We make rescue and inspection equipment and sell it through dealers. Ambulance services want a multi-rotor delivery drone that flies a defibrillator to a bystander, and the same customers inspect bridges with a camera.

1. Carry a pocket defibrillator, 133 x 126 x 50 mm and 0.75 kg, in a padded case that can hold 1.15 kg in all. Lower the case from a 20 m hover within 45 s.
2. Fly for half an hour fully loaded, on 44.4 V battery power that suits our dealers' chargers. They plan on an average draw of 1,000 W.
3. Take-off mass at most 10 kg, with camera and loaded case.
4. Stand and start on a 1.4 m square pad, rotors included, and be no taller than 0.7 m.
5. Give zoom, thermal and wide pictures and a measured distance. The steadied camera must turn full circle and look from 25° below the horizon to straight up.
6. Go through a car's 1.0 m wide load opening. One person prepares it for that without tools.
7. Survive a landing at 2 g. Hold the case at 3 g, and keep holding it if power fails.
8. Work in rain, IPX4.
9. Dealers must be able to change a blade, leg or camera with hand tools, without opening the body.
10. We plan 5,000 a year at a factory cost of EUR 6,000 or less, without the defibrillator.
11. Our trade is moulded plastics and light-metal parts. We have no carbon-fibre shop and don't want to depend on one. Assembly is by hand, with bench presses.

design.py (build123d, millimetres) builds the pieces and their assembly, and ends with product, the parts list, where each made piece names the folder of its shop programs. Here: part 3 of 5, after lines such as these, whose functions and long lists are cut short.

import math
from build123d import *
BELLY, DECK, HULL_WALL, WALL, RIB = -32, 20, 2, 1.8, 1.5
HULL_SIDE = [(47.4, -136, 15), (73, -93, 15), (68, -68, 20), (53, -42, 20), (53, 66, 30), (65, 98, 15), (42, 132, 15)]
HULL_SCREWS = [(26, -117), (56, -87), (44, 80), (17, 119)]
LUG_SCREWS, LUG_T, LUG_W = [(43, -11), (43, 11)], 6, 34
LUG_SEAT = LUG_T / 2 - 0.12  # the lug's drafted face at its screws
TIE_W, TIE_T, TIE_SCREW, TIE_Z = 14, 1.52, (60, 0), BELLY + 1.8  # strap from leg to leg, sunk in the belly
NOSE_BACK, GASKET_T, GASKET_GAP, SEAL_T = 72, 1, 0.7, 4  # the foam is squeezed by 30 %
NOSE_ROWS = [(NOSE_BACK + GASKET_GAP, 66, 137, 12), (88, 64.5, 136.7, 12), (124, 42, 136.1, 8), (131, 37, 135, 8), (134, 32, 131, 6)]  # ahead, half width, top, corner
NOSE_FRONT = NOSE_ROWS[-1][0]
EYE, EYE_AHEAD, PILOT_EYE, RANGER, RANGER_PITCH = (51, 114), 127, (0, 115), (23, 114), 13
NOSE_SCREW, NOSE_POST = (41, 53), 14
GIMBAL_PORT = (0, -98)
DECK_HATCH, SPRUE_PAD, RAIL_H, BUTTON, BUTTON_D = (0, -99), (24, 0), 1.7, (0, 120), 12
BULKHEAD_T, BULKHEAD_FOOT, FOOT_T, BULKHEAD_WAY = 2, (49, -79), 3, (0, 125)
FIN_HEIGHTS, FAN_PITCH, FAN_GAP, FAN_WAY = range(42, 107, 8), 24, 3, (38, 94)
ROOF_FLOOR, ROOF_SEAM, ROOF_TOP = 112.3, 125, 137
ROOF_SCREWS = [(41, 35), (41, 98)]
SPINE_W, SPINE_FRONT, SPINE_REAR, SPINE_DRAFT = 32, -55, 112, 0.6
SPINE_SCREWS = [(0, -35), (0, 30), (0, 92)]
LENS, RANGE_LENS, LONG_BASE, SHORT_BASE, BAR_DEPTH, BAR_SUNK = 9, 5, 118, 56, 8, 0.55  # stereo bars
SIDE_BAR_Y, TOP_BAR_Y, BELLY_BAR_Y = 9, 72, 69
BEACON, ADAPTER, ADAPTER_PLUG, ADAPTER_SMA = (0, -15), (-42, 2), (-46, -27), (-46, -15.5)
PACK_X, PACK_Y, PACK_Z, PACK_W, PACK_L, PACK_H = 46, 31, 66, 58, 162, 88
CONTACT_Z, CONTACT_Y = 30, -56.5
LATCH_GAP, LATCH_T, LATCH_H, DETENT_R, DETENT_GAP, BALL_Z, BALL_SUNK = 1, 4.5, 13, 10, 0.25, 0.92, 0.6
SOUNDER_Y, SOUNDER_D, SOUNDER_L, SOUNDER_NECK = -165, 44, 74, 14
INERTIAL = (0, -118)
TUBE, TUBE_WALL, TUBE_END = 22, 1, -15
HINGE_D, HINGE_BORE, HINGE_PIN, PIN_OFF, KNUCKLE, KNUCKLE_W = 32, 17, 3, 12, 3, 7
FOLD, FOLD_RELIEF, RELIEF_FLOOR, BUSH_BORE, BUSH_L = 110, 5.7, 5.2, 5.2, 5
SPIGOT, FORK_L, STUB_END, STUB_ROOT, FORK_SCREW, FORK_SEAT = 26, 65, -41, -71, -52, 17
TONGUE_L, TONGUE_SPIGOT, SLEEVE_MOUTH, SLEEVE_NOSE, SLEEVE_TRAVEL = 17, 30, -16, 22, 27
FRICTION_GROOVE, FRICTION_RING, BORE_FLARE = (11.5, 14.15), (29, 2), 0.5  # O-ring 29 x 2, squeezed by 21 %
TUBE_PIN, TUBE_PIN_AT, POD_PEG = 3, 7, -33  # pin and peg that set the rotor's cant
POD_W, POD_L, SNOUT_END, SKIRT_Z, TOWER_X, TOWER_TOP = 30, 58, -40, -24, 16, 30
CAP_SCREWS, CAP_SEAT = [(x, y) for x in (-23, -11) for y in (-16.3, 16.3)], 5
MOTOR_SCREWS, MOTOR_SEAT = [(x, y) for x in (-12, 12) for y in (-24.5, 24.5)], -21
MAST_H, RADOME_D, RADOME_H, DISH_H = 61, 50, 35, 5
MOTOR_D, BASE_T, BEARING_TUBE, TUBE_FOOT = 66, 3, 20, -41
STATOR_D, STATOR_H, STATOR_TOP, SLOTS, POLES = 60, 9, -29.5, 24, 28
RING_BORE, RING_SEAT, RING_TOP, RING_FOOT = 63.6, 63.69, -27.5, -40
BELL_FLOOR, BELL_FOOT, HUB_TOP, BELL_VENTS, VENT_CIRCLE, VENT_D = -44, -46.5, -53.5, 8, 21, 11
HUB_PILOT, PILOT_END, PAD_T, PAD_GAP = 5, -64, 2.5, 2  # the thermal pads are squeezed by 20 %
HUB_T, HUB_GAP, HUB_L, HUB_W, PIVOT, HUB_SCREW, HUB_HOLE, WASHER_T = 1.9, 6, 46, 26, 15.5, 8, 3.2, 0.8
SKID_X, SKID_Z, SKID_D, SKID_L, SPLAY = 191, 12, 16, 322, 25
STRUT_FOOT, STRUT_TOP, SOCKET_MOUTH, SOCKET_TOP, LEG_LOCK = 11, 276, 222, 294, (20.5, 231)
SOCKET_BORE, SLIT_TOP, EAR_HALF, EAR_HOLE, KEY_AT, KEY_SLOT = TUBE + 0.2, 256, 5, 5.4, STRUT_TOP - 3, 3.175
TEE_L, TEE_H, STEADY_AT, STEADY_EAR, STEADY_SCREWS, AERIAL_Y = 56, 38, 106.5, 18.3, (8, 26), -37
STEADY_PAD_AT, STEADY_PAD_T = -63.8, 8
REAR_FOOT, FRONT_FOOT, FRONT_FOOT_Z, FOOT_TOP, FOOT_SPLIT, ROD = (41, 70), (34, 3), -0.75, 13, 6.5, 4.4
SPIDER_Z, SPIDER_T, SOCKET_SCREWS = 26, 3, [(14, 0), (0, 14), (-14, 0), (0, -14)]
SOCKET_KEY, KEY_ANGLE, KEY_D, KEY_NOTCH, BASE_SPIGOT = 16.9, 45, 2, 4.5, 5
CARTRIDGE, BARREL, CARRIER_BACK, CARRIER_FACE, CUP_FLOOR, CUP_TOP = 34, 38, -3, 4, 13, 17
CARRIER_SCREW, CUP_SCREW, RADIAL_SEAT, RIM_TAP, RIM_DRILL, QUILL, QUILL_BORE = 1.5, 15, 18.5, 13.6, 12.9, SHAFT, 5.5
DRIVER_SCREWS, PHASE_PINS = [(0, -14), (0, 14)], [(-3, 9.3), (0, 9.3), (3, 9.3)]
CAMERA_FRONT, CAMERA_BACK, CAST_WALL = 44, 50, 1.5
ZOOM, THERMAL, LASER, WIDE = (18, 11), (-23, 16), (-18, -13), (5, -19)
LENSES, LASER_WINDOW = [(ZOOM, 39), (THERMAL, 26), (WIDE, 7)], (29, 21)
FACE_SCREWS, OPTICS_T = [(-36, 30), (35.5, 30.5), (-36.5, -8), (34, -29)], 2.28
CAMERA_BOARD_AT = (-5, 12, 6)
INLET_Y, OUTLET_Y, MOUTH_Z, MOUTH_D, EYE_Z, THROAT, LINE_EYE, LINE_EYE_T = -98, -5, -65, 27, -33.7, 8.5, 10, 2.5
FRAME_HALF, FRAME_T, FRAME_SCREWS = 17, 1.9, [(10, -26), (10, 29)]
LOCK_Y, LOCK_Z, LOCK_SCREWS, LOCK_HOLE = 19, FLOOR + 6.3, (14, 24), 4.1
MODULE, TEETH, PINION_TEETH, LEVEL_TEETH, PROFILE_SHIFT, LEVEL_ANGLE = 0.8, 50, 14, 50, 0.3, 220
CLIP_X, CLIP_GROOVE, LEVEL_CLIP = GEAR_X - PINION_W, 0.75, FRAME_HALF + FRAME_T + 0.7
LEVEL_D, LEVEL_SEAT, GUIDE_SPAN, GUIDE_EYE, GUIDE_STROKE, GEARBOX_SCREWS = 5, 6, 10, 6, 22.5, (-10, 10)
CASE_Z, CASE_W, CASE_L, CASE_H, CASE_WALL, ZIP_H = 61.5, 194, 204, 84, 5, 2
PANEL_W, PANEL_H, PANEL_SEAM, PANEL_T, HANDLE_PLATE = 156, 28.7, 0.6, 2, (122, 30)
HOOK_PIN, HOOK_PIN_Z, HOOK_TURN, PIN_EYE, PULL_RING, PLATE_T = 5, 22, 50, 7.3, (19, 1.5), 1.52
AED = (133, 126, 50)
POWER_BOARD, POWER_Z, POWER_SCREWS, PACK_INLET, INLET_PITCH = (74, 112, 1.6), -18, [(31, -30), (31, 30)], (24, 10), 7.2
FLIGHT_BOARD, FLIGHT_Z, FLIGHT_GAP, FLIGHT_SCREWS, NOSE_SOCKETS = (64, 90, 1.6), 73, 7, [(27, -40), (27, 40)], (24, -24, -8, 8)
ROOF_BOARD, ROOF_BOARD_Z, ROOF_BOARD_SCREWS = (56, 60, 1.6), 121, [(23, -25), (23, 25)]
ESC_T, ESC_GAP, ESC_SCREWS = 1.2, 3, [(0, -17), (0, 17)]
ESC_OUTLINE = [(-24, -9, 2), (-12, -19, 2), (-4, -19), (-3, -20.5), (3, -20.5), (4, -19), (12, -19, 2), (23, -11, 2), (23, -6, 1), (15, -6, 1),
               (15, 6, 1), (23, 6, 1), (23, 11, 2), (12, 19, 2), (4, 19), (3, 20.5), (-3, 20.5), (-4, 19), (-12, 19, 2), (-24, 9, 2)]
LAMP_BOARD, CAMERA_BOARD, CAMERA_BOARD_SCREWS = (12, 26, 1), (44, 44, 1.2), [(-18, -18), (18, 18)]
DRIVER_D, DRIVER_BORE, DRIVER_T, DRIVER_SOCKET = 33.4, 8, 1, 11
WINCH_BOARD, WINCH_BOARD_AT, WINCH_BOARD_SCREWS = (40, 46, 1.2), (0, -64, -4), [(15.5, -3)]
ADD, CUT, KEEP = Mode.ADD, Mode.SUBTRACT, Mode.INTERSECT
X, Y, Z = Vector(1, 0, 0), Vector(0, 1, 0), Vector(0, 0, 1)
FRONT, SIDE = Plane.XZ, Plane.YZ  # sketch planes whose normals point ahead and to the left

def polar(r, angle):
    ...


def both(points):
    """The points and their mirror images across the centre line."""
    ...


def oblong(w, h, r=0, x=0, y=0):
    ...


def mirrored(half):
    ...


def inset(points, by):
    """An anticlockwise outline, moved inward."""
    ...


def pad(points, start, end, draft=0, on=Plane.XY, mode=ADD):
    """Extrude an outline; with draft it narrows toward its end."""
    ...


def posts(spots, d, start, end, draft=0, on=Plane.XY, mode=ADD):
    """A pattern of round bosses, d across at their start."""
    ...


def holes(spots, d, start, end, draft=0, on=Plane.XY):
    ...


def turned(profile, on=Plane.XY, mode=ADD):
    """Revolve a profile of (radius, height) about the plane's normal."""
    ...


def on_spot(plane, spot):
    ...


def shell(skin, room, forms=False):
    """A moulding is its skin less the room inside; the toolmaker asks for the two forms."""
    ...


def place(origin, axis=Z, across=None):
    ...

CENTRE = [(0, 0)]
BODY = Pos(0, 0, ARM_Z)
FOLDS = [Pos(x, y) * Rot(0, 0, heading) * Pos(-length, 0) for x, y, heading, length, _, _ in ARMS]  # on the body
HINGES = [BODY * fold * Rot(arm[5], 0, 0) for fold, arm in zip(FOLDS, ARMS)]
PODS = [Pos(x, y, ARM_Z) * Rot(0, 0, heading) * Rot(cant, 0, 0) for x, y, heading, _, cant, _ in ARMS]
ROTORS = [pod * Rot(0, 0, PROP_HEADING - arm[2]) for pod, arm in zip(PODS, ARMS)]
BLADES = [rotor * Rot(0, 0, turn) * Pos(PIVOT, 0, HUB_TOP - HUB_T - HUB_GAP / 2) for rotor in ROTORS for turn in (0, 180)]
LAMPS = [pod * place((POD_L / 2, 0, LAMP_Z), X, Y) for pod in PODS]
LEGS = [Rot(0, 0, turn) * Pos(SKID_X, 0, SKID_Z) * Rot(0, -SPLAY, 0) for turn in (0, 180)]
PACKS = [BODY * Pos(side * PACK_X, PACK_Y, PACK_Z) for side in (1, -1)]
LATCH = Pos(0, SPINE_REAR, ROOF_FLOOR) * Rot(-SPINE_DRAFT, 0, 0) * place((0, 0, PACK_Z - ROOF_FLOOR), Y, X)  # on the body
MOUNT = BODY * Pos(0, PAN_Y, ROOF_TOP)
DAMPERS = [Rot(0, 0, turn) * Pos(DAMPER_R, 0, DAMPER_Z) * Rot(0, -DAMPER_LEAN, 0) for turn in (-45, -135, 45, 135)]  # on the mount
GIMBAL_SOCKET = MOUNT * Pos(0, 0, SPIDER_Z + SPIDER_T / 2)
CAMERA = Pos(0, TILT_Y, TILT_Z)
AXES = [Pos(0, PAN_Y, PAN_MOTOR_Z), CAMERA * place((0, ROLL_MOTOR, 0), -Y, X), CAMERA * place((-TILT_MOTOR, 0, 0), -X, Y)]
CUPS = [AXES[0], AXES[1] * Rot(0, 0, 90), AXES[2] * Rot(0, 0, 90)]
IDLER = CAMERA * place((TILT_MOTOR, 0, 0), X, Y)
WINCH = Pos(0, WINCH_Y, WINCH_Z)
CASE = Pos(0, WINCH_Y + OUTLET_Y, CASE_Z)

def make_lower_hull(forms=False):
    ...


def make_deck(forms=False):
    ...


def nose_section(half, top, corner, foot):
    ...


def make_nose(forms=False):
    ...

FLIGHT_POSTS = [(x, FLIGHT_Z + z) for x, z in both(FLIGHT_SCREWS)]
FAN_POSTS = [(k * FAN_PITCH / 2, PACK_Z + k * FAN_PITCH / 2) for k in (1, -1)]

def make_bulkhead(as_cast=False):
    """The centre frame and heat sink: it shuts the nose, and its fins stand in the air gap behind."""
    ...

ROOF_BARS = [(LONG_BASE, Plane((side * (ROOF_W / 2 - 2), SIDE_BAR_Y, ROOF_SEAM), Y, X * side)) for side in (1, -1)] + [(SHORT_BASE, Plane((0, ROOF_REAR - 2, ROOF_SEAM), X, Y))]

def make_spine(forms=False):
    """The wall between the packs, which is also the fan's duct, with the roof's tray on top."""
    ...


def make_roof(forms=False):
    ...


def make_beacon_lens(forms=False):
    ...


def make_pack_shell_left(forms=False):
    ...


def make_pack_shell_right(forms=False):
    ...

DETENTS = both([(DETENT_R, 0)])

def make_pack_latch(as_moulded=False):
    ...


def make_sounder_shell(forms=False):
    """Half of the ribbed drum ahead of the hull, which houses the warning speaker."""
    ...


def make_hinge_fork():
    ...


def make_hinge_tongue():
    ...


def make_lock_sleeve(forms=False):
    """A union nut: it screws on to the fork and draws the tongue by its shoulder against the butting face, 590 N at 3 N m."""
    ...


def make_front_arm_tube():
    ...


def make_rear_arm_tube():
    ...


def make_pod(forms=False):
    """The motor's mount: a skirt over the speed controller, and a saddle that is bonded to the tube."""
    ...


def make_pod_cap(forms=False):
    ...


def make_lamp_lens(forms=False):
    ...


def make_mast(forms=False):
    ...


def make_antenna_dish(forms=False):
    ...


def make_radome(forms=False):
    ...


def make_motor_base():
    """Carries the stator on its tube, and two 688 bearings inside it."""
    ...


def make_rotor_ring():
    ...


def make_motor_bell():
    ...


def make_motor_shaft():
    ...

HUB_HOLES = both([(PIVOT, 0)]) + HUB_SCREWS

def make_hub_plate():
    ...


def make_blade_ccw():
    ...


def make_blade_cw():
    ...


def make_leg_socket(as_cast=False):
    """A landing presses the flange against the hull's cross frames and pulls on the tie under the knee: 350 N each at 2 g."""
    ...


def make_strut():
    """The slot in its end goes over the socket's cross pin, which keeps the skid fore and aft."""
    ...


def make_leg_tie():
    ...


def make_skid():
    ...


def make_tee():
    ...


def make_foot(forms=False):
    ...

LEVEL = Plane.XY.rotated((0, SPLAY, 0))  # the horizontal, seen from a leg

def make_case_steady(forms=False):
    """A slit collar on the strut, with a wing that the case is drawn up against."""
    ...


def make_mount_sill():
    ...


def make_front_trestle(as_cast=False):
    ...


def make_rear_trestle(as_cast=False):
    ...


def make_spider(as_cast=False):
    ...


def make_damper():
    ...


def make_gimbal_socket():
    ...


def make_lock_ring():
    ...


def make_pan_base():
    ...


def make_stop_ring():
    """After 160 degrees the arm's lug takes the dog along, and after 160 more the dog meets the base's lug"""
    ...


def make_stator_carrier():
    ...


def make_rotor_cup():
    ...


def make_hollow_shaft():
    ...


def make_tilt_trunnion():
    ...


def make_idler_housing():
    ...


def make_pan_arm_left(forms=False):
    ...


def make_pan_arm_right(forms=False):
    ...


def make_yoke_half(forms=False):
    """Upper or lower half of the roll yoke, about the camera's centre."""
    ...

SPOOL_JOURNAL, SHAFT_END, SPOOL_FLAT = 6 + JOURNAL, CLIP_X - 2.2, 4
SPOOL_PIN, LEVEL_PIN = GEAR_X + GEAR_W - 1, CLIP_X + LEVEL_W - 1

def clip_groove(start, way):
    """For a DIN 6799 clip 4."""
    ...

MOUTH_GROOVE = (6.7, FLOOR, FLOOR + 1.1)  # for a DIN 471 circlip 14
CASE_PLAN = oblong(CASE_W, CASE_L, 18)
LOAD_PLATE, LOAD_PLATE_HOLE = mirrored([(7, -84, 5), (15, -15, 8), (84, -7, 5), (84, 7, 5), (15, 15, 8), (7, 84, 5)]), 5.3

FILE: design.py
def make_load_plate():
    """A cross under the lid, which leads the hook's pull out to the case's walls"""
    with BuildPart() as plate:
        pad(LOAD_PLATE, 0, PLATE_T)
        holes(CENTRE, LOAD_PLATE_HOLE, 0, PLATE_T)
    return plate.part


def make_foam_insert(forms=False):
    with BuildPart() as skin:
        pad(inset(CASE_PLAN, CASE_WALL + 0.3), 12, CASE_H / 2 - CASE_WALL, 2)
        fillet(skin.edges().group_by(Axis.Z)[-1], 4)
    with BuildPart() as room:
        pad(oblong(AED[0], AED[1], 10), AED[2] / 2, 11, -1)
        pad(oblong(112, 104, 10), AED[2] / 2, CASE_H / 2, 2)
        for side in (1, -1):  # crush pockets
            pad(oblong(11, 130, 4, side * 79), 11, CASE_H / 2, 2)
            pad(oblong(136, 18, 4, 0, side * 79.5), 11, CASE_H / 2, 2)
    return shell(skin, room, forms)


HANDLE_FEET = both([(51, 0)])


def make_case_panel():
    """One on the lid and one on the base."""
    with BuildPart() as panel:
        pad(oblong(PANEL_W, PANEL_H, 1), 0, PANEL_T, 3)
    return panel.part


def make_handle_plate():
    """Fast to the base's panel only; the lid's panel lifts out behind it."""
    with BuildPart() as plate:
        pad(oblong(*HANDLE_PLATE, 3), 0, PANEL_T, 10)
        for x, y in HANDLE_FEET:
            pad(oblong(12.2, 18.2, 0, x, y), PANEL_T - 0.6, PANEL_T, -2, mode=CUT)
    return plate.part


def make_case_handle():
    ribs = [p for x in range(40, -41, -8) for p in ((x + 2.6, 19), (x + 1.8, 20), (x - 1.8, 20), (x - 2.6, 19))]
    strap = [(45, 0), (57, 0), (57, 3), (55, 3), (53, 19, 6), *ribs, (-53, 19, 6), (-55, 3), (-57, 3), (-57, 0), (-45, 0), (-45, 3), (-51.5, 3), (-50, 15.8, 3), (50, 15.8, 3), (51.5, 3), (45, 3)]
    with BuildPart() as handle:
        pad(strap, 0, 9, 0.6)
        pad(strap, 0, -9, 0.6)
    return handle.part


def make_case_loop():
    """Soft, so that it folds under a steady if the case comes up turned."""
    with BuildPart() as loop:
        pad(oblong(32, 15, 3, 0, 7.5), 0, 3, 1)
        pad(oblong(26.5, 9.5, 1.5, 0, 7.5), 0, 3, -1, mode=CUT)
        pad(oblong(34, 1.8, 0, 0, 0.9), 0, 16, 0.6)  # foot
    return loop.part


# ---- Bare boards

def make_board(outline, thickness, *drillings):
    with BuildPart() as board:
        pad(outline, 0, thickness)
        for places, d in drillings:
            holes(places, d, 0, thickness)
    return board.part


def make_power_board():
    pack_wires = both([(PACK_INLET[0], PACK_INLET[1] + side * INLET_PITCH / 2) for side in (1, -1)])
    return make_board(oblong(*POWER_BOARD[:2], 3), POWER_BOARD[2], (both(POWER_SCREWS), 3.2), (pack_wires, 2.8))


def make_flight_board():
    return make_board(oblong(*FLIGHT_BOARD[:2], 3), FLIGHT_BOARD[2], (both(FLIGHT_SCREWS), 2.7))


def make_roof_board():
    return make_board(oblong(*ROOF_BOARD[:2], 3), ROOF_BOARD[2], (both(ROOF_BOARD_SCREWS), 2.4))


def make_speed_controller():
    return make_board(ESC_OUTLINE, ESC_T, (ESC_SCREWS, 2.2))


def make_lamp_board():
    return make_board(oblong(*LAMP_BOARD[:2], 1), LAMP_BOARD[2])


def make_camera_board():
    return make_board(oblong(*CAMERA_BOARD[:2], 2), CAMERA_BOARD[2], (CAMERA_BOARD_SCREWS, 2.2))


def make_winch_board():
    return make_board(oblong(*WINCH_BOARD[:2], 2), WINCH_BOARD[2], (both(WINCH_BOARD_SCREWS), 2.4))


def make_gimbal_driver():
    with BuildPart() as board:
        posts(CENTRE, DRIVER_D, 0, DRIVER_T)
        holes(CENTRE, DRIVER_BORE, 0, DRIVER_T)
        holes(DRIVER_SCREWS, 2.2, 0, DRIVER_T)
        holes(PHASE_PINS, 0.8, 0, DRIVER_T)
    return board.part


THERMAL_PAD, INERTIAL_PAD = oblong(11, 26, 1, -13), oblong(30, 14, 2)


def make_thermal_pad():
    with BuildPart() as sheet:  # under the speed controller's transistors and the vision processor
        pad(THERMAL_PAD, 0, PAD_T)
    return sheet.part


def make_inertial_pad():
    with BuildPart() as sheet:
        pad(INERTIAL_PAD, 0, 3)
    return sheet.part


_, NOSE_HALF, NOSE_TOP, NOSE_CORNER = NOSE_ROWS[0]
NOSE_GASKET = nose_section(NOSE_HALF, NOSE_TOP, NOSE_CORNER, DECK) + nose_section(NOSE_HALF - 3, NOSE_TOP - 3, NOSE_CORNER - 3, DECK)[::-1]
NOSE_SEAL = mirrored([(64.9, -74), (63.6, -87.7), (41.2, -123.5), (36.2, -130.5), (31.7, -133.1)])[::-1] + mirrored([(61.9, -74), (60.7, -86.7), (38.8, -121.8), (34.2, -128.2), (30.9, -130.1)])
DUCT_COVER = oblong(SPINE_W + 4, SPINE_REAR - SPINE_FRONT + 1, 3, 0, (SPINE_FRONT + SPINE_REAR) / 2)


def make_sheet_piece(outline, thickness):
    """Gasket, seal or cover from a steel-rule die"""
    with BuildPart() as sheet:
        pad(outline, 0, thickness)
    return sheet.part


def make_nose_gasket():
    return make_sheet_piece(NOSE_GASKET, GASKET_T)


def make_nose_seal():
    return make_sheet_piece(NOSE_SEAL, SEAL_T)


STEADY_PAD, PORT_COVER = oblong(10, 70, 2), oblong(9, 14, 1)


def make_steady_pad():
    """Soft foam, squeezed by 3 as the case docks and by 2.3 when it hangs on the lock pin: 2.8 N."""
    return make_sheet_piece(STEADY_PAD, STEADY_PAD_T)


def make_port_cover():
    return make_sheet_piece(PORT_COVER, 1)


def make_duct_cover():
    return make_sheet_piece(DUCT_COVER, 0.5)


# ---- Standard parts

HEADS = {"cap": {2: (3.8, 2, 1.5), 2.5: (4.5, 2.5, 2), 3: (5.5, 3, 2.5)}, "button": {2.5: (4.7, 1.4, 1.5), 3: (5.7, 1.65, 2), 4: (7.6, 2.2, 2.5), 5: (9.5, 2.75, 3)},
         "pan": {2: (4, 1.6, 0), 2.2: (4.2, 1.8, 0), 2.9: (5.5, 2.4, 0)}}  # across, high, key


def make_screw(kind, d, length):
    across, high, key = HEADS[kind][d]
    point = (0.1 * d, 0.8 * d) if d in (2.2, 2.9) else (0.38 * d, 0.12 * d)
    crown = [(across / 2, 0.9 * high), (0.46 * across, high)] if kind == "cap" else [(across / 2, 0.35 * high), (0.42 * across, 0.7 * high), (0.29 * across, high)]
    with BuildPart() as screw:
        turned([(0, -length), (point[0], -length), (d / 2, point[1] - length), (d / 2, 0), (across / 2, 0), *crown, (0, high)])
        with BuildSketch(Plane.XY.offset(high)):
            if key:
                RegularPolygon(key / 2, 6, major_radius=False)
            else:
                Rectangle(across / 2, d / 4)
                Rectangle(d / 4, across / 2)
        extrude(amount=-0.55 * high, mode=CUT)
    return screw.part


def make_ring(bore, outside, width):
    """Washer, spacer, bearing ring or ring magnet."""
    with BuildPart() as ring:
        with BuildSketch():
            Circle(outside / 2)
            Circle(bore / 2, mode=CUT)
        extrude(amount=width)
    return ring.part


def make_bearing_ring(bore, outside, width):
    with BuildPart() as ring:
        add(make_ring(bore, outside, width))
        chamfer(ring.edges().filter_by(GeomType.CIRCLE), 0.2)
    return ring.part


def make_flanged_ring(bore, outside, width, flange, start, end):
    with BuildPart() as ring:
        posts(CENTRE, outside, 0, width)
        posts(CENTRE, flange, start, end)
        holes(CENTRE, bore, 0, width)
    return ring.part


def make_pin(d, length):
    with BuildPart() as pin:
        posts(CENTRE, d, 0, length)
        chamfer(pin.edges().filter_by(GeomType.CIRCLE), d / 10)
    return pin.part


def make_set_screw(d, length):
    with BuildPart() as screw:
        posts(CENTRE, d, 0, -length)
        with BuildSketch():
            RegularPolygon(d / 4, 6, major_radius=False)
        extrude(amount=-d / 2, mode=CUT)
    return screw.part


def make_lock_nut():
    with BuildPart() as nut:
        with BuildSketch():
            RegularPolygon(2.75, 6, major_radius=False)
        extrude(amount=2.4)
        posts(CENTRE, 5.2, 2.4, 4, 14)
        holes(CENTRE, 3, 0, 4)
    return nut.part


def make_insert():
    with BuildPart() as insert:
        posts(CENTRE, 4, 0, -4)
        holes(CENTRE, 3, 0, -4)
    return insert.part


def make_clinch_nut(d, shank, across, high):
    with BuildPart() as nut:
        turned([(d / 2, -0.9), (shank / 2, -0.9), (shank / 2, 0), (across / 2, 0), (across / 2, high), (d / 2, high)])
    return nut.part


def make_friction_ring():
    with BuildPart() as ring:
        Torus(sum(FRICTION_RING) / 2, FRICTION_RING[1] / 2)
    return ring.part


def make_power_button():
    with BuildPart() as button:
        turned([(0, -15), (5, -15), (5, -9), (BUTTON_D / 2, -9), (BUTTON_D / 2, 0), (7, 0), (7, 0.7), (6.2, 1.5), (4.6, 1.5), (4.4, 1.8), (0, 1.8)])
    return button.part


def make_button_nut():
    with BuildPart() as nut:
        with BuildSketch():
            RegularPolygon(7, 6, major_radius=False)
            Circle(BUTTON_D / 2, mode=CUT)
        extrude(amount=-3)
    return nut.part


def make_wave_washer():
    """One wave; it stands 1.3 high when free."""
    with BuildPart() as washer:
        with BuildSketch(FRONT):
            with BuildLine():
                under = ThreePointArc((-7.2, 0), (0, WASHER_T - 0.15), (7.2, 0))
                over = ThreePointArc((-7.2, 0.3), (0, WASHER_T + 0.15), (7.2, 0.3))
                Line(under @ 0, over @ 0)
                Line(under @ 1, over @ 1)
            make_face()
        extrude(amount=8, both=True)
        add(make_ring(5.3, 14, 2), mode=KEEP)
    return washer.part


def make_e_clip(groove, outside):
    with BuildPart() as clip:
        add(make_ring(groove, outside, 0.7))
        pad([(0, -0.43 * groove), (7, -0.47 * groove), (7, 0.47 * groove), (0, 0.43 * groove)], 0, 0.7, mode=CUT)
    return clip.part


def make_ball_plunger():
    with BuildPart() as body:
        turned([(1.46, -0.18), (1.46, 0), (2.1, 0), (2.5, -0.4), (2.5, -11.6), (2.1, -12), (0, -12), (0, -7.38), (1.55, -7.38), (1.55, -0.18)])
        pad(oblong(6, 0.8), -11.1, -12, mode=CUT)
    return body.part


def make_plunger_ball():
    with BuildPart() as ball:
        with Locations((0, 0, -BALL_SUNK)):
            Sphere(1.5)
    return ball.part


def make_shoulder_screw():
    with BuildPart() as screw:
        turned([(0, -7), (1.5, -7), (1.5, 0), (2, 0), (2, 6), (3.5, 6), (3.5, 9), (0, 9)])
        with BuildSketch(Plane.XY.offset(9)):
            RegularPolygon(1, 6, major_radius=False)
        extrude(amount=-1.5, mode=CUT)
    return screw.part


def make_thumb_screw(d, length):
    """DIN 464."""
    high = 2 * d + 1.5
    with BuildPart() as screw:
        turned([(0, -length), (d / 2, -length), (d / 2, 0), (d, 0), (d, d + 2), (2 * d, d + 2, 0.5), (2 * d, high, 0.5), (0, high)])
        holes([polar(2 * d + 0.4, 20 * k) for k in range(18)], 1.4, d, high)
    return screw.part


def make_release_pin():
    with BuildPart() as pin:
        turned([(0, -36), (1.75, -36), (2.5, -35.25), (2.5, 0), (4, 0), (4, 2), (2.5, 2), (2.5, 10, 0.8), (0, 10)])
        for x, y in both([(3, 0)]):
            pad(oblong(3, 6, 0, x, y), 2, 10, mode=CUT)
        holes([(0, PIN_EYE)], 2.4, -2, 2, on=SIDE)
        with Locations((1.95, 0, -31)):
            Sphere(1)
    return pin.part


def make_release_ring():
    with BuildPart() as ring:
        with Locations(FRONT.shift_origin((0, 0, PIN_EYE + sum(PULL_RING) / 2))):
            Torus(sum(PULL_RING) / 2, PULL_RING[1] / 2)
    return ring.part


def make_circlip():
    with BuildPart() as clip:
        posts([(0, 0.4)], 16.8, 0, 1)
        pad(oblong(10.1, 5.6, 1.5, 0, -6.8), 0, 1)
        holes(CENTRE, 2 * MOUTH_GROOVE[0], 0, 1)
        pad(oblong(3.3, 12, 0, 0, -6), 0, 1, mode=CUT)
        holes(both([(3.35, -7.8)]), 1.7, 0, 1)
    return clip.part


def make_case_foot():
    with BuildPart() as foot:
        turned([(0, -2), (6.7, -2), (8, 0), (0, 0)])
    return foot.part


def make_cable_bush(seat, hole):
    """A rubber cup whose rim is squeezed by 0.5 in its seat."""
    r = seat / 2 + 0.5
    with BuildPart() as bush:
        turned([(hole / 2, 0), (r, 0), (r, BUSH_L), (r - 3, BUSH_L), (r - 3, 3), (hole / 2, 3)])
    return bush.part


def make_grommet():
    with BuildPart() as grommet:
        turned([(2, -3.2), (4.5, -3.2), (4.5, -1.8), (3.2, -1.8), (3.2, 0), (4.5, 0), (4, 1.5), (2, 1.5)])
    return grommet.part


# ---- Bought units

def wound_stator(bore, d, foot, top, slots, yoke, overhang):
    pitch = math.pi * yoke / slots
    with BuildSketch(Plane.XY.offset(foot), mode=Mode.PRIVATE) as iron:
        Circle(d / 2)
        Circle(d / 2 - 0.8, mode=CUT)
        with PolarLocations(d / 2, slots, 180 / slots):
            Rectangle(3, 1.2, mode=CUT)
        with PolarLocations((d + yoke) / 4 - 0.5, slots):
            Rectangle((d - yoke) / 2, 0.4 * pitch)
        Circle(yoke / 2)
        Circle(bore / 2, mode=CUT)
    with BuildSketch(Plane.XY.offset(foot - overhang), mode=Mode.PRIVATE) as coils:
        with PolarLocations((d + yoke) / 4 - 0.4, slots):
            Rectangle((d - yoke) / 2 - 1.6, 0.9 * pitch)
    extrude(iron.sketch, amount=top - foot)
    extrude(coils.sketch, amount=top - foot + 2 * overhang)


def make_stator():
    with BuildPart() as stator:
        wound_stator(BEARING_TUBE + 0.04, STATOR_D, STATOR_TOP - STATOR_H, STATOR_TOP, SLOTS, 42, 1.8)
        holes([polar(14.5, 60 * k + 30) for k in range(6)], 6, STATOR_TOP, STATOR_TOP - STATOR_H)
    return stator.part


def make_magnet_ring(bore, outside, foot, top, poles):
    with BuildPart() as ring:
        with BuildSketch(Plane.XY.offset(foot)):
            Circle(outside / 2)
            Circle(bore / 2, mode=CUT)
            with PolarLocations(bore / 2, poles):
                Rectangle(2, 1, mode=CUT)
        extrude(amount=top - foot)
    return ring.part

def make_gimbal_stator():
    with BuildPart() as stator:
        wound_stator(15.04, 28, 6, 11, 12, 20.6, 1.3)
        posts(PHASE_PINS, 0.7, 6, CARRIER_BACK - DRIVER_T - 0.5)
    return stator.part


SH4, GH6, PUSH_PULL = (5.1, 2.9), (8.8, 4.3), 7  # mouths of the JST sockets and of a push-pull socket, size 0


def make_stereo_bar(base):
    with BuildPart() as bar:
        pad(oblong(base + 12, 10, 1), 0, -BAR_DEPTH)
        posts(both([(base / 2, 0)]), LENS, 0, 2.4)
        posts(both([(4, 0)]), RANGE_LENS, 0, 2)
        holes(both([(base / 2, 0)]), LENS - 2, 2.4, 1.6, 50)
        pad(oblong(*SH4), -BAR_DEPTH, 2.6 - BAR_DEPTH, mode=CUT)
    return bar.part


def make_camera_module(lens, reach, body, depth):
    """A round barrel ahead of z = 0 and its housing behind."""
    with BuildPart() as module:
        turned([(0, -depth), (body / 2, -depth), (body / 2, 0), (lens / 2, 0), (lens / 2, reach), (0.42 * lens, reach), (0.3 * lens, reach - 0.8), (0, reach - 0.3)])
        pad(oblong(*SH4), -depth, 2.6 - depth, mode=CUT)
    return module.part


def make_front_rangefinder():
    with BuildPart() as module:
        pad(oblong(11, 24, 2), 0, -8)
        posts([(0, k * RANGER_PITCH / 2) for k in (1, -1)], 8, 0, 2.5)
        pad(oblong(*SH4), -8, -5.4, mode=CUT)
    return module.part


def make_block(w, l, h, r=1):
    """A module in a plain case."""
    with BuildPart() as block:
        pad(oblong(w, l, r), 0, h)
    return block.part


ZOOM_POSTS = [(CAMERA_BOARD_AT[2] + up - ZOOM[1], ahead - CAMERA_BOARD_AT[1] - CAMERA_FRONT + CAST_WALL + OPTICS_T) for ahead, up in CAMERA_BOARD_SCREWS]


def make_zoom_module():
    with BuildPart() as module:
        pad(oblong(38, 42, 12), 0, -58)
        pad(oblong(38, 46, 4, 0, -8), -22, -76)
        turned([(0, -1), (20.5, -1), (20.5, 0), (19.5, 0), (19.5, 3), (17, 3), (0, 4.5)])
        posts(ZOOM_POSTS, 4, CAMERA_BOARD_AT[0] - ZOOM[0], -17, on=SIDE)
        holes(ZOOM_POSTS, 2, CAMERA_BOARD_AT[0] - ZOOM[0], -18, on=SIDE)
        pad(oblong(*SH4, 0, 8, -26), -19, -16.4, on=SIDE, mode=CUT)
    return module.part


def make_laser_module():
    with BuildPart() as module:
        pad(oblong(31, 23, 2), 0, -20)
        pad(oblong(*LASER_WINDOW, 2), 0, 3)
        pad(oblong(*SH4), -20, -17.4, mode=CUT)
    return module.part


def make_fan():
    with BuildPart() as fan:
        pad(oblong(30, 30, 3), 0, 10)
        holes(CENTRE, 28, 0, 10)
        posts(CENTRE, 15, 0, 9)
        for k in range(7):
            pad([(-3, 1), (-2, 1), (3, 8), (2, 8)], 6, 13.2, on=Plane(Rot(0, 0, 360 / 7 * k) * SIDE.location))
        pad(oblong(29, 2), 0, 0.8)
        holes(both([(FAN_PITCH / 2, FAN_PITCH / 2), (FAN_PITCH / 2, -FAN_PITCH / 2)]), 2.8, 0, 10)
    return fan.part


BLADE_CONTACTS, BLADE_TAILS = (-7, -3.5, 0, 3.5, 7), (-5.6, -0.8, 3.4, 5, 6.6)  # plus, minus, CAN and wake, alike in both bays


def make_cell_stack():
    with BuildPart() as cells:
        for k in range(12):
            pad(oblong(138, 77, 3, 7), 4.2 * k - 25.1, 4.2 * k - 21.1, on=SIDE)
        pad(oblong(140, 73, 0, 4), -23, 23, on=SIDE)
        pad(oblong(140, 84.6, 0, 4), -8, 8, on=SIDE)  # cushions
        pad(oblong(6, 78, 0, -69), -20, 20, on=SIDE)  # protection board
        pad(oblong(10, 10, 0, -PACK_L / 2 + 5, CONTACT_Z + 3 - PACK_Z), -10, 10, on=SIDE)
        for x in BLADE_CONTACTS:
            pad(oblong(14, 6.4, 0, -PACK_L / 2, CONTACT_Z + 3 - PACK_Z), x - 0.42, x + 0.42, on=SIDE, mode=CUT)
    return cells.part


def make_pack_connector():
    with BuildPart() as plug:
        pad(oblong(20, 2 * (PACK_Y - PACK_L / 2 - CONTACT_Y), 1), 0, 19)
        pad(oblong(16, 7, 1), 0, -3)
        for x in BLADE_CONTACTS:
            pad(oblong(8, 6, 0, 8.5, CONTACT_Z + 3 - DECK), x - 0.4, x + 0.4, on=SIDE)
    return plug.part


def make_gimbal_port():
    with BuildPart() as port:
        pad(oblong(17, 11, 2), 0, 2)
        pad(oblong(13, 7, 1), 0, -6)
        for mouth, floor in ((2, -1.1), (-6, -2.9)):
            pad(oblong(*GH6), mouth, floor, mode=CUT)
    return port.part


def make_payload_adapter():
    with BuildPart() as adapter:
        pad(oblong(26, 44, 3), 0, 15)
        chamfer(adapter.edges().group_by(Axis.Z)[-1], 1.5)
        pad(oblong(27, 6, 1, 0, -10), 1, 19)  # strap and buckle
        pad(oblong(8, 12, 1, 5), 0, -3)
        pad(oblong(*GH6[::-1], 0, 5), -3, 0.1, mode=CUT)
        holes([(ADAPTER_PLUG[0] - ADAPTER[0], 10.5)], PUSH_PULL + 0.05, 22, 12, on=FRONT)
        holes([(ADAPTER_PLUG[0] - ADAPTER[0], 10.5)], PUSH_PULL + 0.9, 18.1, 16.3, on=FRONT)
        holes([(ADAPTER_SMA[0] - ADAPTER[0], ADAPTER_SMA[1] - ADAPTER[1])], 4.6, 15, 13)  # SMA socket
    return adapter.part


def make_adapter_plug():
    with BuildPart() as plug:
        pad(oblong(13, 14, 2), 0, 15)
        posts([(0, 3.5)], PUSH_PULL, -7, -16.5, on=FRONT)
        turned([(3, -11), (PUSH_PULL / 2 + 0.4, -11), (PUSH_PULL / 2, -12.5), (3, -12.5)], on_spot(FRONT, (0, 3.5)))  # latch
    return plug.part


def make_level_screw():
    with BuildPart() as screw:
        posts(CENTRE, LEVEL_D, SHAFT_END, LEVEL_CLIP + 2.2)
        for start, way in ((CLIP_X, -1), (-LEVEL_CLIP, -1), (LEVEL_CLIP, 1)):
            clip_groove(start, way)
        holes([(0, LEVEL_PIN)], 1.98, -4, 4, on=SIDE)
    return screw.part


def make_line_guide():
    """The screw's pawl nut, with a ceramic eye between screw and rod."""
    with BuildPart() as guide:
        pad(oblong(GUIDE_SPAN + 5.6, 5.6, 2.4, -GUIDE_SPAN / 2), -3, 3)
        posts(CENTRE, 8, -3, 3)
        holes(CENTRE, LEVEL_D + 0.1, -3, 3)
        holes([(-GUIDE_SPAN, 0)], 3.2, -3, 3)
        holes([(-GUIDE_EYE, 0)], 2, -4, 4, on=FRONT)
    return guide.part


def make_line_eye():
    with BuildPart() as eye:
        turned([(1, 0, 1.2), (LINE_EYE / 2, 0), (LINE_EYE / 2, LINE_EYE_T), (1, LINE_EYE_T, 1.2)])
    return eye.part


def make_zip():
    with BuildPart() as band:
        pad(inset(CASE_PLAN, 0.8), -ZIP_H / 2, ZIP_H / 2)
        pad(inset(CASE_PLAN, CASE_WALL - 1), -ZIP_H / 2, ZIP_H / 2, mode=CUT)
        pad(oblong(PANEL_W - 4, 12, 0, 0, -CASE_L / 2), -ZIP_H / 2, ZIP_H / 2, mode=CUT)
        pad(oblong(4, 10, 1, CASE_W / 2, -78), -ZIP_H / 2, ZIP_H / 2)  # slider and pull
        pad(oblong(28, 7, 3, -69), CASE_W / 2 + 1, CASE_W / 2 + 2.5, on=SIDE)
    return band.part


def make_link_antenna():
    with BuildPart() as antenna:
        pad(oblong(21, 8, 1), 0, 1)
        pad(oblong(1, 11), -3, 54)
    return antenna.part


def make_satellite_antenna():
    with BuildPart() as antenna:
        turned([(6, 0), (17.5, 0), (17.5, 2), (14, 2), (14, 30), (0, 30), (0, 14), (6, 14)])
    return antenna.part


def make_leg_aerial():
    with BuildPart() as aerial:
        turned([(0, 17), (16, 17, 2), (19, 22, 2), (15, 27, 3), (0, 28)])
        pad(oblong(12, 14, 2), 4, 17)
        holes(CENTRE, SKID_D + 0.06, -20, 20, on=FRONT)
    return aerial.part


def make_speaker():
    with BuildPart() as speaker:
        turned([(0, 1), (17, 0), (20.15, 0), (20.15, 2.5), (10, 5), (10, 9), (0, 9)])
    return speaker.part


def make_gearmotor():
    with BuildPart() as motor:
        turned([(3.05, -1.8), (6, -1.8), (6, 0), (14, 0), (14, 22), (13.7, 22), (13.7, 52), (11, 52), (11, 65), (0, 65), (0, 4), (3.05, 4)])
        holes([(x, 0) for x in GEARBOX_SCREWS], 3, 0, 6)
    return motor.part


def make_gearmotor_shaft():
    with BuildPart() as shaft:
        posts(CENTRE, 6, 3.9, -13)
        pad(oblong(2, 8, 0, 3.5), -3, -13, mode=CUT)
    return shaft.part


def make_solenoid():
    with BuildPart() as solenoid:
        pad(oblong(12, 20), 0, 11)
        holes([(0, 6.3)], 4.2, -5, 10, on=FRONT)
        holes([(0, y - LOCK_Y) for y in LOCK_SCREWS], 2, 0, 3.2)
    return solenoid.part


if __name__ == "__main__":
    def screws(base, spots, height, way=1):
        """Places of screws whose heads bear at that height of the plane."""
        return [base * place((x, y, height), Z * way, X) for x, y in spots]

    def across_winch(spot, x, turn=0, way=1):
        return WINCH * place((x, *spot), X * way, Y) * Rot(0, 0, turn)

    AHEAD, FACE = BODY * FRONT.location, CAMERA * FRONT.location
    OPTICS = CAMERA_FRONT - CAST_WALL - OPTICS_T
    CAMERA_CARD = CAMERA * place(CAMERA_BOARD_AT, -X, -Y)
    SOUNDER, HALF_TOOTH = BODY * Pos(0, SOUNDER_Y), 180 / TEETH
    MOTOR_TURN = 24 * HALF_TOOTH  # set screw upward
    LEVEL_TURN = LEVEL_ANGLE + 180 + ((LEVEL_ANGLE - HALF_TOOTH) * PINION_TEETH + 180) / LEVEL_TEETH  # in mesh
    VISION_PADS = [AHEAD * Pos(0, FLIGHT_Z, NOSE_BACK) * Rot(0, 0, turn) for turn in (0, 180)]
    LOCKS = [leg * place((LEG_LOCK[0], 0, LEG_LOCK[1]), ahead) for leg, ahead in zip(LEGS, (-Y, Y))]
    STEADIES = [leg * Pos(0, 0, STEADY_AT) for leg in LEGS]
    EARS = [(steady * Pos(STEADY_EAR, 0, z), 4.9 - z / 95) for steady in STEADIES for z in STEADY_SCREWS]
    PANEL, HOOK = CASE * Pos(0, 0.2 - CASE_L / 2), CASE * Pos(0, 0, CASE_H / 2) * Rot(0, 0, HOOK_TURN)
    RELEASE = HOOK * place((14.9, 0, HOOK_PIN_Z), X, Y)

    fork, tongue, sleeve, pod, cap = make_hinge_fork(), make_hinge_tongue(), make_lock_sleeve(), make_pod(), make_pod_cap()
    front_tube, rear_tube, lens, lamp_board, mast = make_front_arm_tube(), make_rear_arm_tube(), make_lamp_lens(), make_lamp_board(), make_mast()
    arm_bush, friction_ring, tube_pin = make_cable_bush(TUBE - 2 * TUBE_WALL, BUSH_BORE), make_friction_ring(), make_pin(TUBE_PIN, TUBE)
    dish, radome, link_antenna, satellite_antenna = make_antenna_dish(), make_radome(), make_link_antenna(), make_satellite_antenna()
    motor_base, rotor_ring, bell, shaft, stator = make_motor_base(), make_rotor_ring(), make_motor_bell(), make_motor_shaft(), make_stator()
    magnets = make_magnet_ring(STATOR_D + 0.6, RING_BORE - 0.04, RING_FOOT + 1.8, STATOR_TOP + 0.3, POLES)
    inner_688, outer_688, e_clip = make_bearing_ring(8, 10.6, 5), make_bearing_ring(10.64, 16, 5), make_e_clip(6, 12)
    controller, thermal_pad, esc_spacer = make_speed_controller(), make_thermal_pad(), make_ring(2.2, 4, ESC_GAP)
    hub_plate, hub_spacer, blade_washer, blade_cw, blade_ccw = make_hub_plate(), make_ring(3.2, 5, HUB_GAP), make_ring(5.2, 15, WASHER_T), make_blade_cw(), make_blade_ccw()
    leg_socket, strut, skid, tee, foot, steady = make_leg_socket(), make_strut(), make_skid(), make_tee(), make_foot(), make_case_steady()
    pack_left, pack_right, cells, pack_connector = make_pack_shell_left(), make_pack_shell_right(), make_cell_stack(), make_pack_connector()
    long_bar, short_bar, eye, sounder = make_stereo_bar(LONG_BASE), make_stereo_bar(SHORT_BASE), make_camera_module(LENS, 1.2, 11.5, 12), make_sounder_shell()
    sill, damper, carrier, cup, quill, yoke = make_mount_sill(), make_damper(), make_stator_carrier(), make_rotor_cup(), make_hollow_shaft(), make_yoke_half()
    gimbal_stator, gimbal_magnets, driver = make_gimbal_stator(), make_magnet_ring(28.6, 31.96, 6, CUP_FLOOR, 14), make_gimbal_driver()
    inner_128, outer_128, encoder_ring = make_bearing_ring(8, 9.8, 3.5), make_bearing_ring(9.84, 12, 3.5), make_flanged_ring(8.03, 9.4, 4, 12, 0, 2.5)
    inner_686, outer_686, bush = make_bearing_ring(6, 8.2, 5), make_flanged_ring(8.24, 13, 5, 15, FRAME_T, FRAME_T + 1), make_flanged_ring(LEVEL_D + 0.05, LEVEL_SEAT + 0.05, 3.5, 10, 0, 0.5)
    foam, insert, lock_nut, clinch_nut, winch_clip, gear_pin = make_foam_insert(), make_insert(), make_lock_nut(), make_clinch_nut(3, 4.2, 6.3, 1.5), make_e_clip(4, 9), make_pin(2, 10)
    leg_lock, winch_knob, plunger, ball, blade_spring = make_thumb_screw(4, 14), make_thumb_screw(3, 6), make_ball_plunger(), make_plunger_ball(), make_wave_washer()
    tapping_22x6, tapping_22x9, tapping_22x13 = (make_screw("pan", 2.2, length) for length in (6.5, 9.5, 13))
    tapping_29x9, tapping_29x13, tapping_29x19, tapping_29x22 = (make_screw("pan", 2.9, length) for length in (9.5, 13, 19, 22))
    pan_m2x4, cap_m2x5, cap_m2x8, cap_m25x6, cap_m25x8 = make_screw("pan", 2, 4), make_screw("cap", 2, 5), make_screw("cap", 2, 8), make_screw("cap", 2.5, 6), make_screw("cap", 2.5, 8)
    cap_m3x6, cap_m3x8, cap_m3x16 = (make_screw("cap", 3, length) for length in (6, 8, 16))
    button_m3x6, button_m3x8, button_m25x14 = make_screw("button", 3, 6), make_screw("button", 3, 8), make_screw("button", 2.5, 14)

    assembly = Compound(children=[
        BODY * make_lower_hull(),  # Lower hull-1
        BODY * make_deck(),  # Deck-1
        BODY * make_bulkhead(),  # Bulkhead-1
        AHEAD * place((*FAN_WAY, NOSE_BACK + 1), -Z) * make_flanged_ring(2.6, 4.9, 3.4, 6.5, 0, 1),  # Fan grommet-1
        BODY * make_nose(),  # Nose-1
        AHEAD * Pos(0, 0, NOSE_BACK) * make_nose_gasket(),  # Nose gasket-1
        BODY * Pos(0, 0, DECK) * make_nose_seal(),  # Nose seal-1
        BODY * make_spine(),  # Spine-1
        BODY * Pos(0, 0, ROOF_FLOOR + WALL) * make_duct_cover(),  # Duct cover-1
        BODY * make_roof(),  # Roof-1
        *[at * tapping_29x13 for at in screws(BODY, both(HULL_SCREWS), -HULL_WALL, -1)],  # Hull screw
        *[at * tapping_29x19 for at in screws(BODY, both(LUG_SCREWS), -LUG_SEAT - HULL_WALL, -1)],  # Lug screw
        *[at * tapping_29x9 for at in screws(BODY, both([BULKHEAD_FOOT]), DECK + FOOT_T)],  # Bulkhead screw
        *[at * tapping_29x9 for at in screws(BODY, SPINE_SCREWS, DECK + WALL)],  # Spine screw
        *[at * tapping_29x9 for at in screws(BODY, both(ROOF_SCREWS), ROOF_TOP)],  # Roof screw
        *[at * cap_m3x8 for at in screws(AHEAD, both([NOSE_SCREW]), NOSE_BACK + NOSE_POST + 2)],  # Nose screw
        BODY * Pos(0, 0, POWER_Z) * make_power_board(),  # Power board-1
        *[at * tapping_29x9 for at in screws(BODY, both(POWER_SCREWS), POWER_Z + POWER_BOARD[2])],  # Power board screw
        AHEAD * Pos(0, FLIGHT_Z, NOSE_BACK + FLIGHT_GAP) * make_flight_board(),  # Flight board-1
        *[at * cap_m25x6 for at in screws(AHEAD, FLIGHT_POSTS, NOSE_BACK + FLIGHT_GAP + FLIGHT_BOARD[2])],  # Flight board screw
        AHEAD * Pos(0, FLIGHT_Z, NOSE_BACK + PAD_GAP) * make_block(44, 50, FLIGHT_GAP - PAD_GAP),  # Vision processor-1
        BODY * Pos(*BUTTON, DECK) * make_power_button(),  # Power button-1
        BODY * Pos(*BUTTON, DECK - HULL_WALL) * make_button_nut(),  # Button nut-1
        BODY * Pos(*INERTIAL, DECK) * make_inertial_pad(),  # Inertial pad-1
        BODY * Pos(*INERTIAL, DECK + 3) * make_block(28, 13, 18, 2),  # Inertial module-1
        BODY * place((0, BULKHEAD_T + FAN_GAP - NOSE_BACK, PACK_Z), Y, X) * make_fan(),  # Fan-1
        *[at * button_m25x14 for at in screws(AHEAD, FAN_POSTS, NOSE_BACK - BULKHEAD_T - FAN_GAP - 10, -1)],  # Fan screw
        BODY * Pos(0, 0, ROOF_BOARD_Z) * make_roof_board(),  # Roof board-1
        *[at * tapping_22x6 for at in screws(BODY, both(ROOF_BOARD_SCREWS), ROOF_BOARD_Z + ROOF_BOARD[2])],  # Roof board screw
        *[BODY * plane.offset(-BAR_SUNK).location * long_bar for _, plane in ROOF_BARS[:2]],  # Side stereo bar
        BODY * ROOF_BARS[2][1].offset(-BAR_SUNK).location * short_bar,  # Stereo bar-1
        BODY * Pos(0, TOP_BAR_Y, ROOF_SEAM + BAR_DEPTH) * short_bar,  # Stereo bar-2
        BODY * place((0, BELLY_BAR_Y, BELLY + HULL_WALL), -Z, X) * short_bar,  # Stereo bar-3
        *[at * eye for at in screws(AHEAD, both([EYE]), EYE_AHEAD - WALL)],  # Vision camera
        AHEAD * Pos(*PILOT_EYE, NOSE_FRONT - WALL) * make_camera_module(19, 4.5, 21, 16),  # Pilot camera-1
        AHEAD * Pos(*RANGER, NOSE_FRONT - WALL) * make_front_rangefinder(),  # Front rangefinder-1
        BODY * Pos(*GIMBAL_PORT, ROOF_TOP - 0.4) * make_gimbal_port(),  # Gimbal port-1
        BODY * Pos(*BEACON, ROOF_TOP) * make_beacon_lens(),  # Beacon lens-1
        BODY * Pos(*ADAPTER, ROOF_TOP) * make_payload_adapter(),  # Payload adapter-1
        BODY * Pos(*ADAPTER_PLUG, ROOF_TOP + 7) * make_adapter_plug(),  # Adapter plug-1
        *[SOUNDER * Rot(0, turn, 0) * sounder for turn in (180, 0)],  # Sounder shell
        SOUNDER * place((27, 0, 0), -X) * make_speaker(),  # Speaker-1
        BODY * place((0, HULL_SIDE[0][1] - 1.5, 0), Y) * make_cable_bush(10, 3),  # Neck bush-1
        *[at * pack_connector for at in screws(BODY, both([(PACK_X, CONTACT_Y)]), DECK)],  # Pack connector
        *[at * pack_left for at in PACKS],  # Pack shell left
        *[at * pack_right for at in PACKS],  # Pack shell right
        *[at * cells for at in PACKS],  # Cell stack
        BODY * LATCH * insert,  # Latch insert-1
        BODY * LATCH * Pos(0, 0, LATCH_GAP) * make_pack_latch(),  # Pack latch-1
        *[at * plunger for at in screws(BODY * LATCH, DETENTS, DETENT_GAP, -1)],  # Ball plunger
        *[at * ball for at in screws(BODY * LATCH, DETENTS, BALL_Z - BALL_SUNK, -1)],  # Plunger ball
        BODY * LATCH * Pos(0, 0, LATCH_GAP + LATCH_T) * make_ring(4.1, 8, 0.5),  # Latch washer-1
        BODY * LATCH * make_shoulder_screw(),  # Latch screw-1
        *[at * fork for at in HINGES],  # Hinge fork
        *[BODY * fold * place((FORK_SCREW, 0, way * FORK_SEAT), Z * way) * button_m3x8 for way in (-1, 1) for fold in FOLDS],  # Fork screw
        *[at * tongue for at in HINGES],  # Hinge tongue
        *[at * Pos(0, PIN_OFF, -8) * make_pin(HINGE_PIN, 16) for at in HINGES],  # Hinge pin
        *[at * sleeve for at in HINGES],  # Lock sleeve
        *[at * place((sum(FRICTION_GROOVE) / 2, 0, 0), X) * friction_ring for at in HINGES],  # Sleeve O-ring
        *[at * Pos(TONGUE_L + TUBE_PIN_AT, 0, -TUBE / 2) * tube_pin for at in HINGES],  # Tube pin
        *[at * place((TONGUE_L, 0, 0), X, Y) * front_tube for at in HINGES[:2]],  # Front arm tube
        *[at * place((TONGUE_L, 0, 0), X, Y) * rear_tube for at in HINGES[2:]],  # Rear arm tube
        *[at * place((-FORK_L, 0, 0), X) * arm_bush for at in HINGES],  # Fork bush
        *[at * place((TUBE_END, 0, 0), -X) * arm_bush for at in PODS],  # Tube bush
        *[at * pod for at in PODS],  # Pod
        *[at * cap for at in PODS],  # Pod cap
        *[at * tapping_22x13 for base in PODS for at in screws(base, CAP_SCREWS, CAP_SEAT)],  # Pod screw
        *[at * lens for at in LAMPS],  # Lamp lens
        *[at * Pos(0, 0, -4 - LAMP_BOARD[2]) * lamp_board for at in LAMPS],  # Lamp board
        *[at * Pos(0, 0, TOWER_TOP) * mast for at in PODS[:2]],  # Mast
        *[at * Pos(TOWER_X, 0, TOWER_TOP + 2) * link_antenna for at in PODS[:2]],  # Link antenna
        *[at * Pos(TOWER_X, 0, TOWER_TOP) * dish for at in PODS[2:]],  # Antenna dish
        *[at * Pos(TOWER_X, 0, TOWER_TOP + 2) * satellite_antenna for at in PODS[2:]],  # Satellite antenna
        *[at * Pos(TOWER_X, 0, TOWER_TOP + DISH_H) * radome for at in PODS[2:]],  # Radome
        *[at * motor_base for at in PODS],  # Motor base
        *[at * cap_m3x6 for base in PODS for at in screws(base, MOTOR_SCREWS, MOTOR_SEAT)],  # Motor screw
        *[at * stator for at in PODS],  # Stator
        *[at * Pos(0, 0, z) * outer_688 for at in PODS for z in (SKIRT_Z - 5, TUBE_FOOT)],  # Motor bearing outer
        *[at * Pos(0, 0, z) * inner_688 for at in PODS for z in (SKIRT_Z - 5, TUBE_FOOT)],  # Motor bearing inner
        *[at * Pos(0, 0, SKIRT_Z + ESC_GAP) * controller for at in PODS],  # Speed controller
        *[at * thermal_pad for at in [tip * Pos(0, 0, SKIRT_Z) for tip in PODS] + VISION_PADS],  # Thermal pad
        *[at * esc_spacer for base in PODS for at in screws(base, ESC_SCREWS, SKIRT_Z)],  # Controller spacer
        *[at * cap_m2x8 for base in PODS for at in screws(base, ESC_SCREWS, SKIRT_Z + ESC_GAP + ESC_T)],  # Controller screw
        *[at * bell for at in ROTORS],  # Motor bell
        *[at * rotor_ring for at in ROTORS[:2]],  # Front rotor ring
        *[at * rotor_ring for at in ROTORS[2:]],  # Rear rotor ring
        *[at * magnets for at in ROTORS],  # Rotor magnets
        *[at * shaft for at in ROTORS],  # Motor shaft
        *[at * Pos(0, 0, SKIRT_Z) * e_clip for at in ROTORS],  # Shaft clip
        *[at * Pos(0, 0, HUB_TOP - HUB_T - z) * hub_plate for at in ROTORS for z in (0, HUB_GAP + HUB_T)],  # Hub plate
        *[at * hub_spacer for base in ROTORS for at in screws(base, HUB_HOLES, HUB_TOP - HUB_T, -1)],  # Hub spacer
        *[at * cap_m3x16 for base in ROTORS for at in screws(base, HUB_HOLES, HUB_TOP - 2 * HUB_T - HUB_GAP, -1)],  # Hub screw
        *[at * lock_nut for base in ROTORS for at in screws(base, HUB_HOLES[:2], HUB_TOP)],  # Hub nut
        *[at * Pos(0, 0, HUB_GAP / 2 - WASHER_T) * blade_washer for at in BLADES],  # Blade washer
        *[at * Pos(0, 0, -HUB_GAP / 2) * blade_spring for at in BLADES],  # Blade wave washer
        *[at * blade_cw for at in BLADES[:2] + BLADES[6:]],  # Blade CW
        *[at * blade_ccw for at in BLADES[2:6]],  # Blade CCW
        *[BODY * Rot(0, 0, turn) * leg_socket for turn in (0, 180)],  # Leg socket
        *[at * strut for at in LEGS],  # Strut
        *[at * Pos(0, 0, EAR_HALF) * leg_lock for at in LOCKS],  # Leg lock
        *[at * place((0, 0, -EAR_HALF), -Z) * make_clinch_nut(4, EAR_HOLE, 7.9, 2) for at in LOCKS],  # Leg nut
        *[at * place((0, -14, KEY_AT), Y) * make_pin(3, 28) for at in LEGS],  # Leg pin
        BODY * Pos(0, 0, TIE_Z - TIE_T) * make_leg_tie(),  # Leg tie-1
        *[at * make_screw("button", 4, 10) for at in screws(BODY, both([TIE_SCREW]), TIE_Z - TIE_T, -1)],  # Tie screw
        *[at * tee for at in LEGS],  # Tee
        *[at * place((0, -SKID_L / 2, 0), Y) * skid for at in LEGS],  # Skid
        *[at * place((0, way * SKID_L / 2, 0), Y * way) * foot for at in LEGS for way in (1, -1)],  # Foot
        *[at * steady for at in STEADIES],  # Case steady
        *[at * LEVEL.location * Pos(STEADY_PAD_AT, 0, -STEADY_PAD_T) * make_steady_pad() for at in STEADIES],  # Steady pad
        *[at * place((0, -half, 0), -Y) * cap_m3x16 for at, half in EARS],  # Steady screw
        *[at * place((0, half, 0), Y, Z) * lock_nut for at, half in EARS],  # Steady nut
        Pos(-SKID_X, AERIAL_Y, SKID_Z) * make_leg_aerial(),  # Leg aerial-1
        *[MOUNT * place(front, Z, Vector(rear) - Vector(front)) * sill for front, rear in zip(both([FRONT_FOOT]), both([REAR_FOOT]))],  # Mount sill
        MOUNT * make_front_trestle(),  # Front trestle-1
        MOUNT * make_rear_trestle(),  # Rear trestle-1
        *[at * tapping_29x22 for at in screws(MOUNT, both([FRONT_FOOT, REAR_FOOT]), FOOT_TOP)],  # Mount screw
        MOUNT * make_spider(),  # Spider-1
        *[MOUNT * at * damper for at in DAMPERS],  # Damper
        GIMBAL_SOCKET * make_gimbal_socket(),  # Gimbal socket-1
        *[at * cap_m25x8 for at in screws(MOUNT, SOCKET_SCREWS, SPIDER_Z - SPIDER_T, -1)],  # Socket screw
        GIMBAL_SOCKET * make_lock_ring(),  # Lock ring-1
        GIMBAL_SOCKET * Pos(polar(SOCKET_KEY, KEY_ANGLE)) * make_pin(KEY_D, 8),  # Socket key-1
        AXES[0] * make_pan_base(),  # Pan base-1
        AXES[0] * make_stop_ring(),  # Stop ring-1
        *[at * carrier for at in AXES],  # Stator carrier
        *[at * gimbal_stator for at in AXES],  # Gimbal stator
        *[at * Pos(0, 0, z) * outer_128 for at in AXES for z in (1.5, 8.5)],  # Gimbal bearing outer
        *[at * Pos(0, 0, z) * inner_128 for at in AXES for z in (1.5, 8.5)],  # Gimbal bearing inner
        *[at * cup for at in CUPS],  # Rotor cup
        *[at * gimbal_magnets for at in CUPS],  # Gimbal magnets
        *[at * quill for at in CUPS],  # Hollow shaft
        *[at * Pos(0, 0, -2.5) * encoder_ring for at in CUPS],  # Encoder ring
        *[at * Pos(0, 0, CARRIER_BACK - DRIVER_T) * driver for at in AXES],  # Gimbal driver
        *[at * cap_m2x5 for base in AXES for at in screws(base, DRIVER_SCREWS, CARRIER_BACK - DRIVER_T, -1)],  # Driver screw
        *[at * place((way * RADIAL_SEAT, 0, CARRIER_SCREW), X * way) * pan_m2x4 for at in AXES + [IDLER] for way in (1, -1)],  # Carrier screw
        *[at * place((way * RADIAL_SEAT, 0, CUP_SCREW), X * way) * pan_m2x4 for at in CUPS + [IDLER * Rot(0, 0, 90)] for way in (1, -1)],  # Cup screw
        IDLER * make_tilt_trunnion(),  # Tilt trunnion-1
        IDLER * Rot(0, 0, 90) * make_idler_housing(),  # Idler housing-1
        IDLER * Pos(0, 0, 12) * outer_128,  # Gimbal bearing outer-7
        IDLER * Pos(0, 0, 12) * inner_128,  # Gimbal bearing inner-7
        AXES[0] * make_pan_arm_left(),  # Pan arm left-1

        AXES[0] * make_pan_arm_right(),  # Pan arm right-1
        *[CAMERA * Rot(0, turn, 0) * yoke for turn in (180, 0)],  # Yoke half
